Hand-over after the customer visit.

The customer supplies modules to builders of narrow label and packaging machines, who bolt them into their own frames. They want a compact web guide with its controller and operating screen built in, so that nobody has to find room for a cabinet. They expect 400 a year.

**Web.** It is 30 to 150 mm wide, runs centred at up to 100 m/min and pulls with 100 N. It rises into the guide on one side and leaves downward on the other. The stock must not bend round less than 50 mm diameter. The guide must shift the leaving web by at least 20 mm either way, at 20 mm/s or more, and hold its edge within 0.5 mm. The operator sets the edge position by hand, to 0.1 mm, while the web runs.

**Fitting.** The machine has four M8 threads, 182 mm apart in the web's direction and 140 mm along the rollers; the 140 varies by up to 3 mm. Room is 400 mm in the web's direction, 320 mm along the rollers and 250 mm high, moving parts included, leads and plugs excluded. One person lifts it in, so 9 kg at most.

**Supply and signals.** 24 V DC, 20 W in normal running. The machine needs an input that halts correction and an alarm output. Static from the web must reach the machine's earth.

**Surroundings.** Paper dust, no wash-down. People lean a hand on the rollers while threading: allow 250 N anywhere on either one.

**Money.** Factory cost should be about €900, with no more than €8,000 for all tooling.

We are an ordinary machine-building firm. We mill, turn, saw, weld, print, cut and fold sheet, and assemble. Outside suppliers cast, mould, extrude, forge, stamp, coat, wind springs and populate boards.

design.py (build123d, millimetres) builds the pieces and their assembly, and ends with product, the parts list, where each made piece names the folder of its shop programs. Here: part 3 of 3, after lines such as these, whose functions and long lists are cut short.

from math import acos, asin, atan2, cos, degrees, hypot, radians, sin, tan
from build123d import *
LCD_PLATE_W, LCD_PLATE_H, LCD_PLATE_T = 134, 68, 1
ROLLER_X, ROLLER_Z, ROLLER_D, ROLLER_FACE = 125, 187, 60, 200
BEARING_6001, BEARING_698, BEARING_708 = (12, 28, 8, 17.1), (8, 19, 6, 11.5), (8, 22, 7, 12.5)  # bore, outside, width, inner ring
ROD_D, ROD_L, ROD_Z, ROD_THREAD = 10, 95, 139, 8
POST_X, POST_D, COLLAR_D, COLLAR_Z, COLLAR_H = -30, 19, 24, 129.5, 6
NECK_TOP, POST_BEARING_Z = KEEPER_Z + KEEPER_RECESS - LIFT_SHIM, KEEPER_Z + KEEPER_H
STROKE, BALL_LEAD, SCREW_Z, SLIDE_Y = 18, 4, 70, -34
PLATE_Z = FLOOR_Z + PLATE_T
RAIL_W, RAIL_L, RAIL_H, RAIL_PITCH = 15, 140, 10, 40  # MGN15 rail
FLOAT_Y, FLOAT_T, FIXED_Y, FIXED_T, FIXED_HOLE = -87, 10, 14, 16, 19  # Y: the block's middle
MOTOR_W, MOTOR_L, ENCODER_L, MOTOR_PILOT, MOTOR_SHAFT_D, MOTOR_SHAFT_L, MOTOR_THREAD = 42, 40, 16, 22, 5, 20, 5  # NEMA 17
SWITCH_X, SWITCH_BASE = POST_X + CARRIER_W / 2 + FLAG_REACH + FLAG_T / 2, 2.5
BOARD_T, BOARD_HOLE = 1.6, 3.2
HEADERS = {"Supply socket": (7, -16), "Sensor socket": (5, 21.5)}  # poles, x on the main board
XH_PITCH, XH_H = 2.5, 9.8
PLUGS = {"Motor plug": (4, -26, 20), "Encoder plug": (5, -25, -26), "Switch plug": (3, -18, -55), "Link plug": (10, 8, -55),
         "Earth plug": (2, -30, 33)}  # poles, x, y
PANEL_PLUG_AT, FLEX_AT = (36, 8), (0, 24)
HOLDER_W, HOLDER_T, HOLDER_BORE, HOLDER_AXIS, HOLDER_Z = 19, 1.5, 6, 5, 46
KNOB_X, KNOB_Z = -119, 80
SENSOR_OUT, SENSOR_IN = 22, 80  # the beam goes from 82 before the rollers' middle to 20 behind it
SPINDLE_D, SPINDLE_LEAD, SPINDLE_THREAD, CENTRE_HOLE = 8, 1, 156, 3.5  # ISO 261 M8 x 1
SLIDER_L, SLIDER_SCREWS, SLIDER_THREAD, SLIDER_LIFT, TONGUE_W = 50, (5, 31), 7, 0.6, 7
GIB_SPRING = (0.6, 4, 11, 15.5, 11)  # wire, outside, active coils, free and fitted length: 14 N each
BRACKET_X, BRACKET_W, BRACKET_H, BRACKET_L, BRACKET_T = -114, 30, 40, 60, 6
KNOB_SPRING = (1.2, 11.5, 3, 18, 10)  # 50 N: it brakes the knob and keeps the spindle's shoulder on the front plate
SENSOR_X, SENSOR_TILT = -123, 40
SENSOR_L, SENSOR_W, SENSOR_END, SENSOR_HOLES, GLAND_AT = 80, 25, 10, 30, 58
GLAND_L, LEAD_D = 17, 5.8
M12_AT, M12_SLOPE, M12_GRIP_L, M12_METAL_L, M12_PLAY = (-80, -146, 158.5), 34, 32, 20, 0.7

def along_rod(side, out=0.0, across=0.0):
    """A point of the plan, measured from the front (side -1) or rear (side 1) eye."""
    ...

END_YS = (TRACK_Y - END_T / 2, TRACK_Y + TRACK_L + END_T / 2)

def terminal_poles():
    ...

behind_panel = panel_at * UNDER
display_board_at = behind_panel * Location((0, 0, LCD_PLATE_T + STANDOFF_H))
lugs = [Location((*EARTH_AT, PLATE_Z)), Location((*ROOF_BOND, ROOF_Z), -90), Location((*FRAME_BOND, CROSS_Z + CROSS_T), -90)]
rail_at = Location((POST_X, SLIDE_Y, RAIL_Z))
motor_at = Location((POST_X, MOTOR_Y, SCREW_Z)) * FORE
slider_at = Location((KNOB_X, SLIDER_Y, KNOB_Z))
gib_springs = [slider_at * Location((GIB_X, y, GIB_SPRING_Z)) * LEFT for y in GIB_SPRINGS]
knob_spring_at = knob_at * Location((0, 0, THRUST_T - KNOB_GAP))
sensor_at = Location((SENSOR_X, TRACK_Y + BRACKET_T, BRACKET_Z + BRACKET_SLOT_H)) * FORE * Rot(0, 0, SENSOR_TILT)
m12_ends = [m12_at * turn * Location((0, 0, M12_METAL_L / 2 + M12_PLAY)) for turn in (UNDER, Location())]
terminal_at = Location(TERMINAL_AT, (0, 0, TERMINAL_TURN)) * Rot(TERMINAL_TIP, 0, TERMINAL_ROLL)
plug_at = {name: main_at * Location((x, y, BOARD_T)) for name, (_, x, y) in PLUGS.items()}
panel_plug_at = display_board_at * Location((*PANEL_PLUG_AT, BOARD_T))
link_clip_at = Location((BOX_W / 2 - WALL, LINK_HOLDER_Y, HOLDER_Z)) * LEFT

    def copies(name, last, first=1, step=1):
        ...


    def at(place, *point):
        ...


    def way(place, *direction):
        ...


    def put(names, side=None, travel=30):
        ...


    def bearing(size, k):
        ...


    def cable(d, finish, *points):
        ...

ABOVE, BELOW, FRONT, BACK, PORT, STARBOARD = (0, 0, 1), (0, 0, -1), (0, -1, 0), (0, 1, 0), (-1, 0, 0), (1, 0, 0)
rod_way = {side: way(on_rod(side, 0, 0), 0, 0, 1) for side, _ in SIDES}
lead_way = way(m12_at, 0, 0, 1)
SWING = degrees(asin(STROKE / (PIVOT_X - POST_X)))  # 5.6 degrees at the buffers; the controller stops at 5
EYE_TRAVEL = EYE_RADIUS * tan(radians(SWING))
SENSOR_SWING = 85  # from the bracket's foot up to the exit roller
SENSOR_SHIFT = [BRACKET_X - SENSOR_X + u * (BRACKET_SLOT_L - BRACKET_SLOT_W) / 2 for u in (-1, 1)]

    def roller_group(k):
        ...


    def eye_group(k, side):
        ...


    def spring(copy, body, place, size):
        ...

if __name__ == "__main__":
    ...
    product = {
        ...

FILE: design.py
        "bodies": {
            "base": ["Housing-1"],
            "drive slide": [*copies("Runner", 2), "Nut carrier-1", *copies("Runner screw", 8), "Ball nut-1", *copies("Nut screw", 4), "Flag-1",
                            *copies("Flag standoff", 2), *copies("Flag screw", 2), "Post arm-1", *copies("Dowel", 2), *copies("Arm screw", 2),
                            "Cover cushion-1", "Slot cover-1", "Level shim-1", "Drive post-1", *copies("Thrust pad", 2), "Lift shim-1",
                            "Thrust collar-1", *bearing(6001, 5), "Post washer-1", "Post screw-1"],
            "drive screw": ["Ball screw-1", *copies("Bearing 708 inner", 2), "Bearing 698 inner-1", "Bearing spacer-1", "Lock nut-1", "Journal circlip-1",
                            "Coupling-1", *copies("Coupling screw", 2), "Motor rotor-1"],
            "front eye": ["Eye ball-1"],
            "rear eye": ["Eye ball-2"],
            "swivel frame": ["Cross plate-1", *copies("Side plate", 2), *copies("Dowel", 7, 3), *copies("Frame screw", 6), "Earth lug-3", "Earth screw-3",
                             *copies("Cover strip", 2), "Warning plate-1", "Drive disc-1", *copies("Eye block", 2), *copies("Eye race", 2),
                             *copies("Cross plate screw", 8), *copies("Axle", 2), *copies("Axle screw", 4), *copies("Axle circlip", 4),
                             *copies("Wave washer", 2), *copies("Bearing 6001 inner", 4), *copies("Snap ring", 2)],
            "entry roller": ["Roller shell-1", *copies("Roller plug", 2), *copies("Bearing 6001 outer", 2)],
            "exit roller": ["Roller shell-2", *copies("Roller plug", 4, 3), *copies("Bearing 6001 outer", 4, 3), "Grip sleeve-1"],
            "knob": ["Sensor spindle-1", "Knob-1", "Knob screw-1", "Knob spring-1", "Friction washer-1"],
            "sensor carriage": ["Sensor nut-1", "Gib-1", *copies("Gib spring", 3), "Sensor bracket-1", *copies("Bracket screw", 2)],
            "sensor head": ["Edge sensor-1", "Gland-1", "Sensor washer-1", "Sensor screw-1"],
        },

        "joints": [
            {"name": "actuator", "type": "slide", "on": "base", "moves": "drive slide", "at": at(rail_at, 0, 0, RAIL_H), "axis": BACK,
             "range": [-STROKE, STROKE]},
            {"name": "motor", "type": "hinge", "on": "base", "moves": "drive screw", "at": [POST_X, FIXED_Y, SCREW_Z], "axis": BACK},
            # The two guides and the swivel together turn the frame about the upright line x = PIVOT_X, y = 0, within 0.8 mm
            *[{"name": f"{end} guide", "type": "slide", "on": "base", "moves": f"{end} eye", "at": [*along_rod(side), ROD_Z],
               "axis": rod_way[side], "range": [-EYE_TRAVEL, EYE_TRAVEL]} for end, side in (("front", -1), ("rear", 1))],
            # The front eye is a ball like the rear one; the post holds the frame both up and down, so that it only turns upright
            {"name": "swivel", "type": "hinge", "on": "front eye", "moves": "swivel frame", "at": [*along_rod(-1), ROD_Z], "axis": ABOVE,
             "range": [-SWING, SWING]},
            {"name": "entry roller", "type": "hinge", "on": "swivel frame", "moves": "entry roller", "at": [ROLLER_X, 0, ROLLER_Z], "axis": FRONT},
            {"name": "exit roller", "type": "hinge", "on": "swivel frame", "moves": "exit roller", "at": [-ROLLER_X, 0, ROLLER_Z], "axis": FRONT},
            {"name": "knob", "type": "hinge", "on": "base", "moves": "knob", "at": [KNOB_X, END_YS[0], KNOB_Z], "axis": FRONT,
             "range": [360 * travel / SPINDLE_LEAD for travel in (-SENSOR_OUT, SENSOR_IN)], "holds_by": ["Friction washer-1", "Bush-1"]},
            {"name": "sensor setting", "type": "slide", "on": "base", "moves": "sensor carriage",
             "at": at(slider_at, 0, SLIDER_L / 2, 0), "axis": BACK, "range": [-SENSOR_OUT, SENSOR_IN]},
            # The fork is parked against the bracket's foot; for work it is turned level, shifted round the web and clamped
            {"name": "sensor aim", "type": "turn-slide", "on": "sensor carriage", "moves": "sensor head", "at": at(sensor_at, 0, 0, BRACKET_T / 2),
             "axis": STARBOARD, "about": FRONT, "range": {"slide": SENSOR_SHIFT, "turn": [-SENSOR_SWING, 0]},
             "after": {"sensor aim.turn": -SENSOR_TILT}, "holds_by": ["Sensor washer-1", "Sensor bracket-1"]},
        ],
        "loops": [{"between": ["swivel frame", "rear eye"], "type": "ball", "at": [*along_rod(1), ROD_Z], "axis": ABOVE},
                  {"between": ["swivel frame", "drive slide"], "type": "slot", "at": [POST_X, 0, POST_BEARING_Z + BEARING_6001[2] / 2],
                   "axis": ABOVE, "along": STARBOARD}],
        "couples": [{"follows": "motor", "drive": "actuator", "ratio": -360 / BALL_LEAD, "between": ["Ball screw-1", "Ball nut-1"], "unit": True},
                    {"follows": "sensor setting", "drive": "knob", "ratio": SPINDLE_LEAD / 360, "between": ["Sensor nut-1", "Sensor spindle-1"]}],
        "stops": [{"joint": "actuator", "at": -STROKE, "between": ["Nut carrier-1", "Buffer-1"]},
                  {"joint": "actuator", "at": STROKE, "between": ["Nut carrier-1", "Buffer-2"]},
                  {"joint": "sensor setting", "at": -SENSOR_OUT, "between": ["Sensor nut-1", "Thrust washer-1"]},
                  {"joint": "sensor setting", "at": SENSOR_IN, "between": ["Sensor nut-1", "Stop screw-1"]}],
        "springs": [spring("Knob spring-1", "knob", knob_spring_at, KNOB_SPRING),
                    *[spring(f"Gib spring-{k}", "sensor carriage", place, GIB_SPRING) for k, place in enumerate(gib_springs, 1)]],
        # 200 N take 0.14 N m at the motor and give 37 N m on the frame; 15 mm/s are 225 rpm, 4.6 degrees a second, 25 mm/s at the exit
        "drives": [{"joint": "actuator", "by": ["Motor-1", "Motor rotor-1"], "rated": 200, "peak": 420, "speed": 15, "brake": False}],
        "tools": [{"on": "Cross plate-1", "at": [0, 0, ROLLER_Z + ROLLER_D / 2], "payload_kg": 20}],  # 100 N of web tension on each roller
        "carries": [{"on": ["Roller shell-1", "Grip sleeve-1"], "newtons": 200}],
        "joins": [
            *[[f"Roller plug-{k}", f"Roller shell-{(k + 1) // 2}", "press"] for k in range(1, 5)],
            *[[f"Bearing 6001 outer-{k}", f"Roller plug-{k}", "press"] for k in range(1, 5)],
            *[[f"Eye race-{k}", f"Eye block-{k}", "press"] for k in (1, 2)],
            *[[f"Dowel-{k}", "Nut carrier-1" if k < 3 else "Cross plate-1", "press"] for k in range(1, 7)], ["Dowel-7", "Drive disc-1", "press"],
            *[[copy, "Board tray-1", "press"] for copy in copies("Tray standoff", 4) + copies("Tray nut", 2)],
            *[[f"Bush-{k}", f"End plate-{(k + 1) // 2}", "press"] for k in (1, 2, 3)],
            *[[f"Guide rod-{k}", f"Rod support-{k}", "clamp"] for k in (1, 2)],
            ["Coupling-1", "Ball screw-1", "clamp"], ["Coupling-1", "Motor rotor-1", "clamp"],
            *[[f"Cover strip-{k}", f"Side plate-{k}", "glue"] for k in (1, 2)],
            ["Warning plate-1", "Side plate-1", "glue"], ["Overlay-1", "Front panel-1", "glue"],
            ["Display gasket-1", "Front panel-1", "glue"], ["Grip sleeve-1", "Roller shell-2", "glue"], ["Cover cushion-1", "Post arm-1", "glue"],
            *[[f"Cable clip-{k}", "Housing-1" if k < 4 else "Rear cover-1", "glue"] for k in range(1, 5)],
            *[[f"{name}-1", "Main board-1", "solder"] for name in (*HEADERS, *PLUGS)], ["Link plug-2", "Display board-1", "solder"],
        ],
        # Rails: 24 V, 3 A at most, from the host through the supply socket, a 3 A fuse and a reverse diode; the host's emergency
        #   stop cuts it. 5 V 1 A from a step-down converter and 3.3 V 0.2 A from a regulator, both on the main board.
        # Motor, 1.5 A a phase: DRV8434S microstepping driver (48 V, 1.8 A rms) with current sensing, its current set over SPI; motor plug,
        #   black lead of 4 x 0.34 mm2. It has no brake.
        # Encoder, 5 V: timer inputs, encoder plug, grey lead. Centre switch, 5 V: one input, switch plug, black lead.
        # Display and touch, 5 V and 3.3 V: SPI, link plugs, grey lead to the display board, flat cable on to the display.
        # Edge sensor, 24 V: analogue input; teal lead, M12 pair, terminal plug (unplugged as delivered), sensor socket.
        # Inhibit input, by an optocoupler, and alarm contact: on the supply socket.
        # Earth: supply socket, earth plug, green lead, lug on the bare drive plate, its screws, toothed washers through the housing's
        #   anodising. A green strap between bare threads in the roof and the cross plate takes the web's static off the frame;
        #   the rollers reach the frame through their bearings (conductive grease) and the axles' bare seats.
        "cables": [
            cable(LEAD_D, "#27b1bd plastic", ("sensor head", at(sensor_at, -GLAND_AT, 0, GLAND_L - 4), FRONT),
                  ((-151, -143, 106), (0.72, -0.15, 0.68)), (at(m12_ends[0], 0, 0, M12_GRIP_L), lead_way), (M12_AT, lead_way)),
            cable(LEAD_D, "#27b1bd plastic", (M12_AT, lead_way), (at(m12_ends[1], 0, 0, M12_GRIP_L), lead_way),
                  ("swivel frame", (-6, -127, 209), (0.6, 0.7, 0.36)), ("swivel frame", (16, -88, 214), (0.3, 0.9, -0.25)),
                  ("swivel frame", (29, -57, 190), (0.25, 0.6, -0.75)), ("swivel frame", (40, -20, 166.5), BACK),
                  ("swivel frame", (21, 0, 166.5), PORT), ("swivel frame", (1, -22, 166.5), (-0.1, -1, 0)),
                  ("swivel frame", (-24, -63, 166.5), (-0.8, -0.6, 0)),
                  ("swivel frame", (-64, -78, 166.5), (-1, -0.25, -0.08)), ("swivel frame", (-106, -96, 150), (-0.75, -0.6, -0.25)),
                  ((-134, -135, 142), (-0.55, -0.75, -0.35)), ((-147, -151, 128), (-0.4, -0.35, -0.85))),
            cable(7, "#2c2a45 plastic", ((-147, -151, 128), (-0.4, -0.35, -0.85)), ((-151, -154, 115), (-0.2, -0.05, -1))),
            cable(4.6, "#2c2a45 plastic", ((-151, -154, 115), (-0.2, -0.05, -1)), ((-153, -154, 93), BELOW)),
            *[cable(1.5, f"{colour} plastic", ((-153 + shift, -154, 93), BELOW), (at(terminal_at, 10.5, -2, z), way(terminal_at, 0, -1, 0)))
              for colour, shift, z in zip(("yellow", "black", "red"), (1.4, 0, -1.4), terminal_poles()[2:])],
            # The main board's leads have loops, so that its tray draws out until their plugs are reached
            cable(4, "black rubber", (at(motor_at, MOTOR_W / 2, 8, 8 - MOTOR_L), STARBOARD), ((16, 100, 96), (0.6, -0.3, 0.7)),
                  ((34, 78, 104), FRONT), ((20, 62, 92), (-0.7, 0.3, -0.6)), (at(plug_at["Motor plug"], 0, 0, XH_H), BELOW)),
            cable(3.5, "grey plastic", (at(motor_at, MOTOR_W / 2 - 1, 12, -MOTOR_L - ENCODER_L / 2), STARBOARD),
                  ((40, 85, 80), FRONT), (at(plug_at["Encoder plug"], 0, 0, XH_H), BELOW)),
            cable(2.5, "black rubber", ((SWITCH_X + 4.5, SLIDE_Y + 3, PLATE_Z + 3), BACK), ((23, -12, 50), ABOVE), ((24, -34, 72), FRONT),
                  ((25, -54, 89), ABOVE), ((25, -24, 106), BACK), (at(plug_at["Switch plug"], 0, 0, XH_H), BELOW)),
            cable(5, "grey plastic", (at(panel_plug_at, 0, 0, XH_H), BACK), ((44, -64, 54), (0.2, 1, 0)),  # its first loop lets the panel come off
                  ((52, -42, 76), ABOVE), ((60, -66, 98), FRONT), ((68, -90, 72), BELOW),
                  (at(link_clip_at, 0, -5, HOLDER_AXIS), BACK), (at(link_clip_at, 0, 5, HOLDER_AXIS), BACK),
                  ((68, 0, 66), BACK), ((66, 50, 66), BACK), ((62, 72, 87), ABOVE), ((56, 46, 108), FRONT),
                  (at(plug_at["Link plug"], 0, 0, XH_H), BELOW)),
            cable(0.3, "#c98a2b plastic", (at(behind_panel, 0, 31, LCD_PLATE_T), (0, 0.6, -0.8)), (at(display_board_at, 0, 37, 1), BACK),
                  (at(display_board_at, *FLEX_AT, BOARD_T + 0.3), ABOVE)),
            cable(2, "green plastic", (at(lugs[0], 0, 11, 1.5), BACK), ((32, -4, 50), ABOVE), ((32, 24, 68), BACK), ((26, 100, 68), BACK),
                  ((16, 116, 70), PORT), (at(plug_at["Earth plug"], 0, 0, XH_H), BELOW)),
            cable(2.5, "green plastic", (at(lugs[1], 0, 11, 1.5), STARBOARD), ((76, 6, 130), (0.7, 0.5, 0.5)),
                  ("swivel frame", (85, 30, 152), (0, 0.7, 0.7)), ("swivel frame", at(lugs[2], 0, 11, 1.5), PORT)),
        ],
        # Service: a roller lifts out of its seats on its two screws; the frame lifts off whole on the four eye screws, the post screw
        #   and the strap's screw; each board comes out with its own cover; screw and rail are greased through the open front;
        #   with frame and post out, the drive slides out at the rear.
        "order": [
            put("Housing-1"),
            {"group": "drive", "steps": [
                put("Drive plate-1"), put(["Rail-1", *copies("Runner", 2)], ABOVE), put(copies("Rail screw", 4, 1, 3), ABOVE),
                {**put(copies("Rail screw", 3, 2), ABOVE), "aside": {"Runner-1": [0, -STROKE, 0], "Runner-2": [0, STROKE, 0]}},
                put("Centre switch-1", ABOVE), put(copies("Switch screw", 2), ABOVE), put("Earth lug-1", ABOVE), put("Earth screw-1", ABOVE),
                {"group": "carrier", "steps": [put("Nut carrier-1"), put(copies("Dowel", 2), ABOVE), put(copies("Flag standoff", 2), STARBOARD),
                                               put("Flag-1", STARBOARD), put(copies("Flag screw", 2), STARBOARD)]},
                put("@carrier", ABOVE), put(copies("Runner screw", 8), ABOVE, 80),
                {"group": "fixed end", "steps": [put("Fixed block-1"), put(bearing(708, 1), BACK), put(bearing(708, 2), BACK),
                                                 put("Bearing cap-1", BACK), put(copies("Cap screw", 4), BACK), put("Buffer-2", FRONT)]},
                put("@fixed end", ABOVE, 90), put(copies("Block screw", 2), BELOW),
                put(["Ball screw-1", "Ball nut-1"], FRONT, 160), put("Bearing spacer-1", BACK), put("Lock nut-1", BACK),
                put(copies("Nut screw", 4), FRONT, 70),
                {"group": "floating end", "steps": [put("Floating block-1"), put("Buffer-1", BACK)]},
                put("@floating end", FRONT, 40), put(bearing(698, 1), FRONT), put("Journal circlip-1", FRONT), put(copies("Block screw", 4, 3), BELOW),
                put("Coupling-1", BACK),
                {"group": "motor", "steps": [put("Motor mount-1"), put(["Motor-1", "Motor rotor-1"], BACK), put(copies("Motor screw", 4), FRONT)]},
                put("@motor", BACK, 80), put(copies("Block screw", 6, 5), BELOW), put(copies("Coupling screw", 2), ABOVE, 50),
                put("Post arm-1", ABOVE), put(copies("Arm screw", 2), ABOVE), put("Cover cushion-1", ABOVE), put("Slot cover-1", ABOVE)]},
            put("@drive", BACK, 240), put(copies("Toothed washer", 4), BELOW), put(copies("Plate screw", 4), BELOW),
            put(copies("Foot", 2), BELOW), put(copies("Foot screw", 4), BELOW),
            {"group": "controller", "steps": [
                put("Board tray-1"), put(copies("Tray standoff", 4), BELOW), put(copies("Tray nut", 2), FRONT, 8),
                {"group": "main board", "steps": [put("Main board-1"), put([f"{name}-1" for name in (*HEADERS, *PLUGS)], ABOVE)]},
                put("@main board", ABOVE), put(copies("Board screw", 4), ABOVE), put("Rear cover-1", BACK), put(copies("Tray screw", 2), BACK)]},
            put("@controller", BACK, 130), put(copies("Cover screw", 4), BACK),
            {"put": ["Cable clip-1"], "path": [[-10, 0, 0], [0, -90, 0]]}, put(copies("Cable clip", 3, 2), PORT), put("Cable clip-4", BACK),
            {"group": "panel", "steps": [
                put("Front panel-1"), put("Overlay-1", FRONT), put("Display gasket-1", BACK), put("Display-1", BACK), put(copies("Standoff", 4), BACK),
                {"group": "display board", "steps": [put("Display board-1"), put("Link plug-2", BACK)]},
                put("@display board", BACK), put(copies("Board screw", 8, 5), BACK)]},
            put("@panel", FRONT, 40), put(copies("Panel screw", 4), FRONT),
            {"group": "adjuster", "steps": [
                put("Sensor track-1"), put("Stop screw-1", BELOW),
                {"group": "slider", "steps": [put("Sensor nut-1"), put(copies("Gib spring", 3), STARBOARD), put("Gib-1", STARBOARD)]},
                put("@slider", FRONT, 80),
                put("Sensor spindle-1", BACK, 270),  # screwed through the nut as it goes in
                put("Thrust washer-1", FRONT, 50), put("Thrust washer-2", BACK),
                {"group": "front end", "steps": [put("End plate-1"), put("Bush-1", FRONT), put("Bush-2", BACK)]},
                put("@front end", FRONT, 50), put(copies("Track screw", 2), FRONT),
                {"group": "rear end", "steps": [put("End plate-2"), put("Bush-3", FRONT)]},
                put("@rear end", BACK), put(copies("Track screw", 4, 3), BACK),
                put("Friction washer-1", FRONT), put("Knob spring-1", FRONT), put("Knob-1", FRONT), put("Knob screw-1", BELOW),
                put("Sensor bracket-1", ABOVE), put(copies("Bracket screw", 2), ABOVE, 50)]},
            put("@adjuster", PORT), put(copies("End plate screw", 4), PORT, 70),
            put(copies("Rod support", 2), ABOVE), put(copies("Lock washer", 4), ABOVE), put(copies("Support screw", 4), ABOVE, 40),
            put("Earth lug-2", ABOVE), put("Earth screw-2", ABOVE),
            put("Level shim-1", ABOVE), put("Drive post-1", ABOVE, 50), put("Thrust pad-1", ABOVE),
            {"group": "frame", "steps": [
                put("Cross plate-1"),
                {"group": "disc", "steps": [put("Drive disc-1"), put("Dowel-7", ABOVE)]},
                put("@disc", BELOW), put(copies("Cross plate screw", 8, 5), ABOVE),
                eye_group(1, -1), put("@eye 1", BELOW), put(copies("Cross plate screw", 2), ABOVE),
                eye_group(2, 1), put("@eye 2", BELOW), put(copies("Cross plate screw", 4, 3), ABOVE),
                put(copies("Dowel", 4, 3), FRONT), put(copies("Dowel", 6, 5), BACK),
                put("Side plate-1", FRONT), put(copies("Frame screw", 3), FRONT), put("Side plate-2", BACK), put(copies("Frame screw", 6, 4), BACK)]},
            put("@frame", ABOVE, 40), put("Guide rod-1", rod_way[-1], 100), put("Guide rod-2", rod_way[1], 100), put(copies("Clamp screw", 2), ABOVE, 50),
            put("Thrust pad-2", ABOVE), put("Lift shim-1", ABOVE), put("Thrust collar-1", ABOVE), put(bearing(6001, 5), ABOVE),
            put("Post washer-1", ABOVE), put("Post screw-1", ABOVE, 70), put("Earth lug-3", ABOVE), put("Earth screw-3", ABOVE),
            roller_group(1), put("@roller 1", ABOVE, 60), roller_group(2), put("@roller 2", ABOVE, 60),
            put(copies("Axle screw", 3, 1, 2), FRONT), put(copies("Axle screw", 4, 2, 2), BACK),
            put("Cover strip-1", FRONT), put("Cover strip-2", BACK), put("Warning plate-1", FRONT),
            {"group": "sensor", "steps": [put("Edge sensor-1"), put("Gland-1", FRONT)]},
            put("@sensor", PORT, 60), put("Sensor washer-1", FRONT), put("Sensor screw-1", FRONT),
            put([*copies("M12 plug body", 2), "M12 coupling-1"], FRONT), put("Terminal plug-1", FRONT),
        ],
        "show": [{"move": {"sensor aim.turn": -SENSOR_TILT}, "seconds": 0.8}, {"move": {"knob": -5400}, "seconds": 2},
                 {"move": {"actuator": 16, "entry roller": 480, "exit roller": 450}, "seconds": 1.2, "steady": True},
                 {"move": {"actuator": -16, "entry roller": 1440, "exit roller": 1350}, "seconds": 2.4, "steady": True},
                 {"move": {"actuator": 0, "entry roller": 1920, "exit roller": 1800}, "seconds": 1.2, "steady": True}],
        "spec": {"grams": 7000,
                 "size": [None, None, 219], "volts": 24, "watts": 20,
                 "loads": [{"on": "Roller shell-1", "newtons": 141, "way": [-1, 0, -1]}, {"on": "Grip sleeve-1", "newtons": 141, "way": [1, 0, -1]},
                           {"on": "Roller shell-2", "newtons": 250, "way": BELOW}],  # the web on each roller, and a hand that leans on one
                 "work": [{"drive": "actuator", "by": "motor", "out": "swivel", "travel": 10, "newtons": 30000, "rated": 200},
                          {"drive": "knob", "by": "finger", "out": "sensor setting", "travel": SENSOR_OUT + SENSOR_IN, "newtons": 35}]},
    }
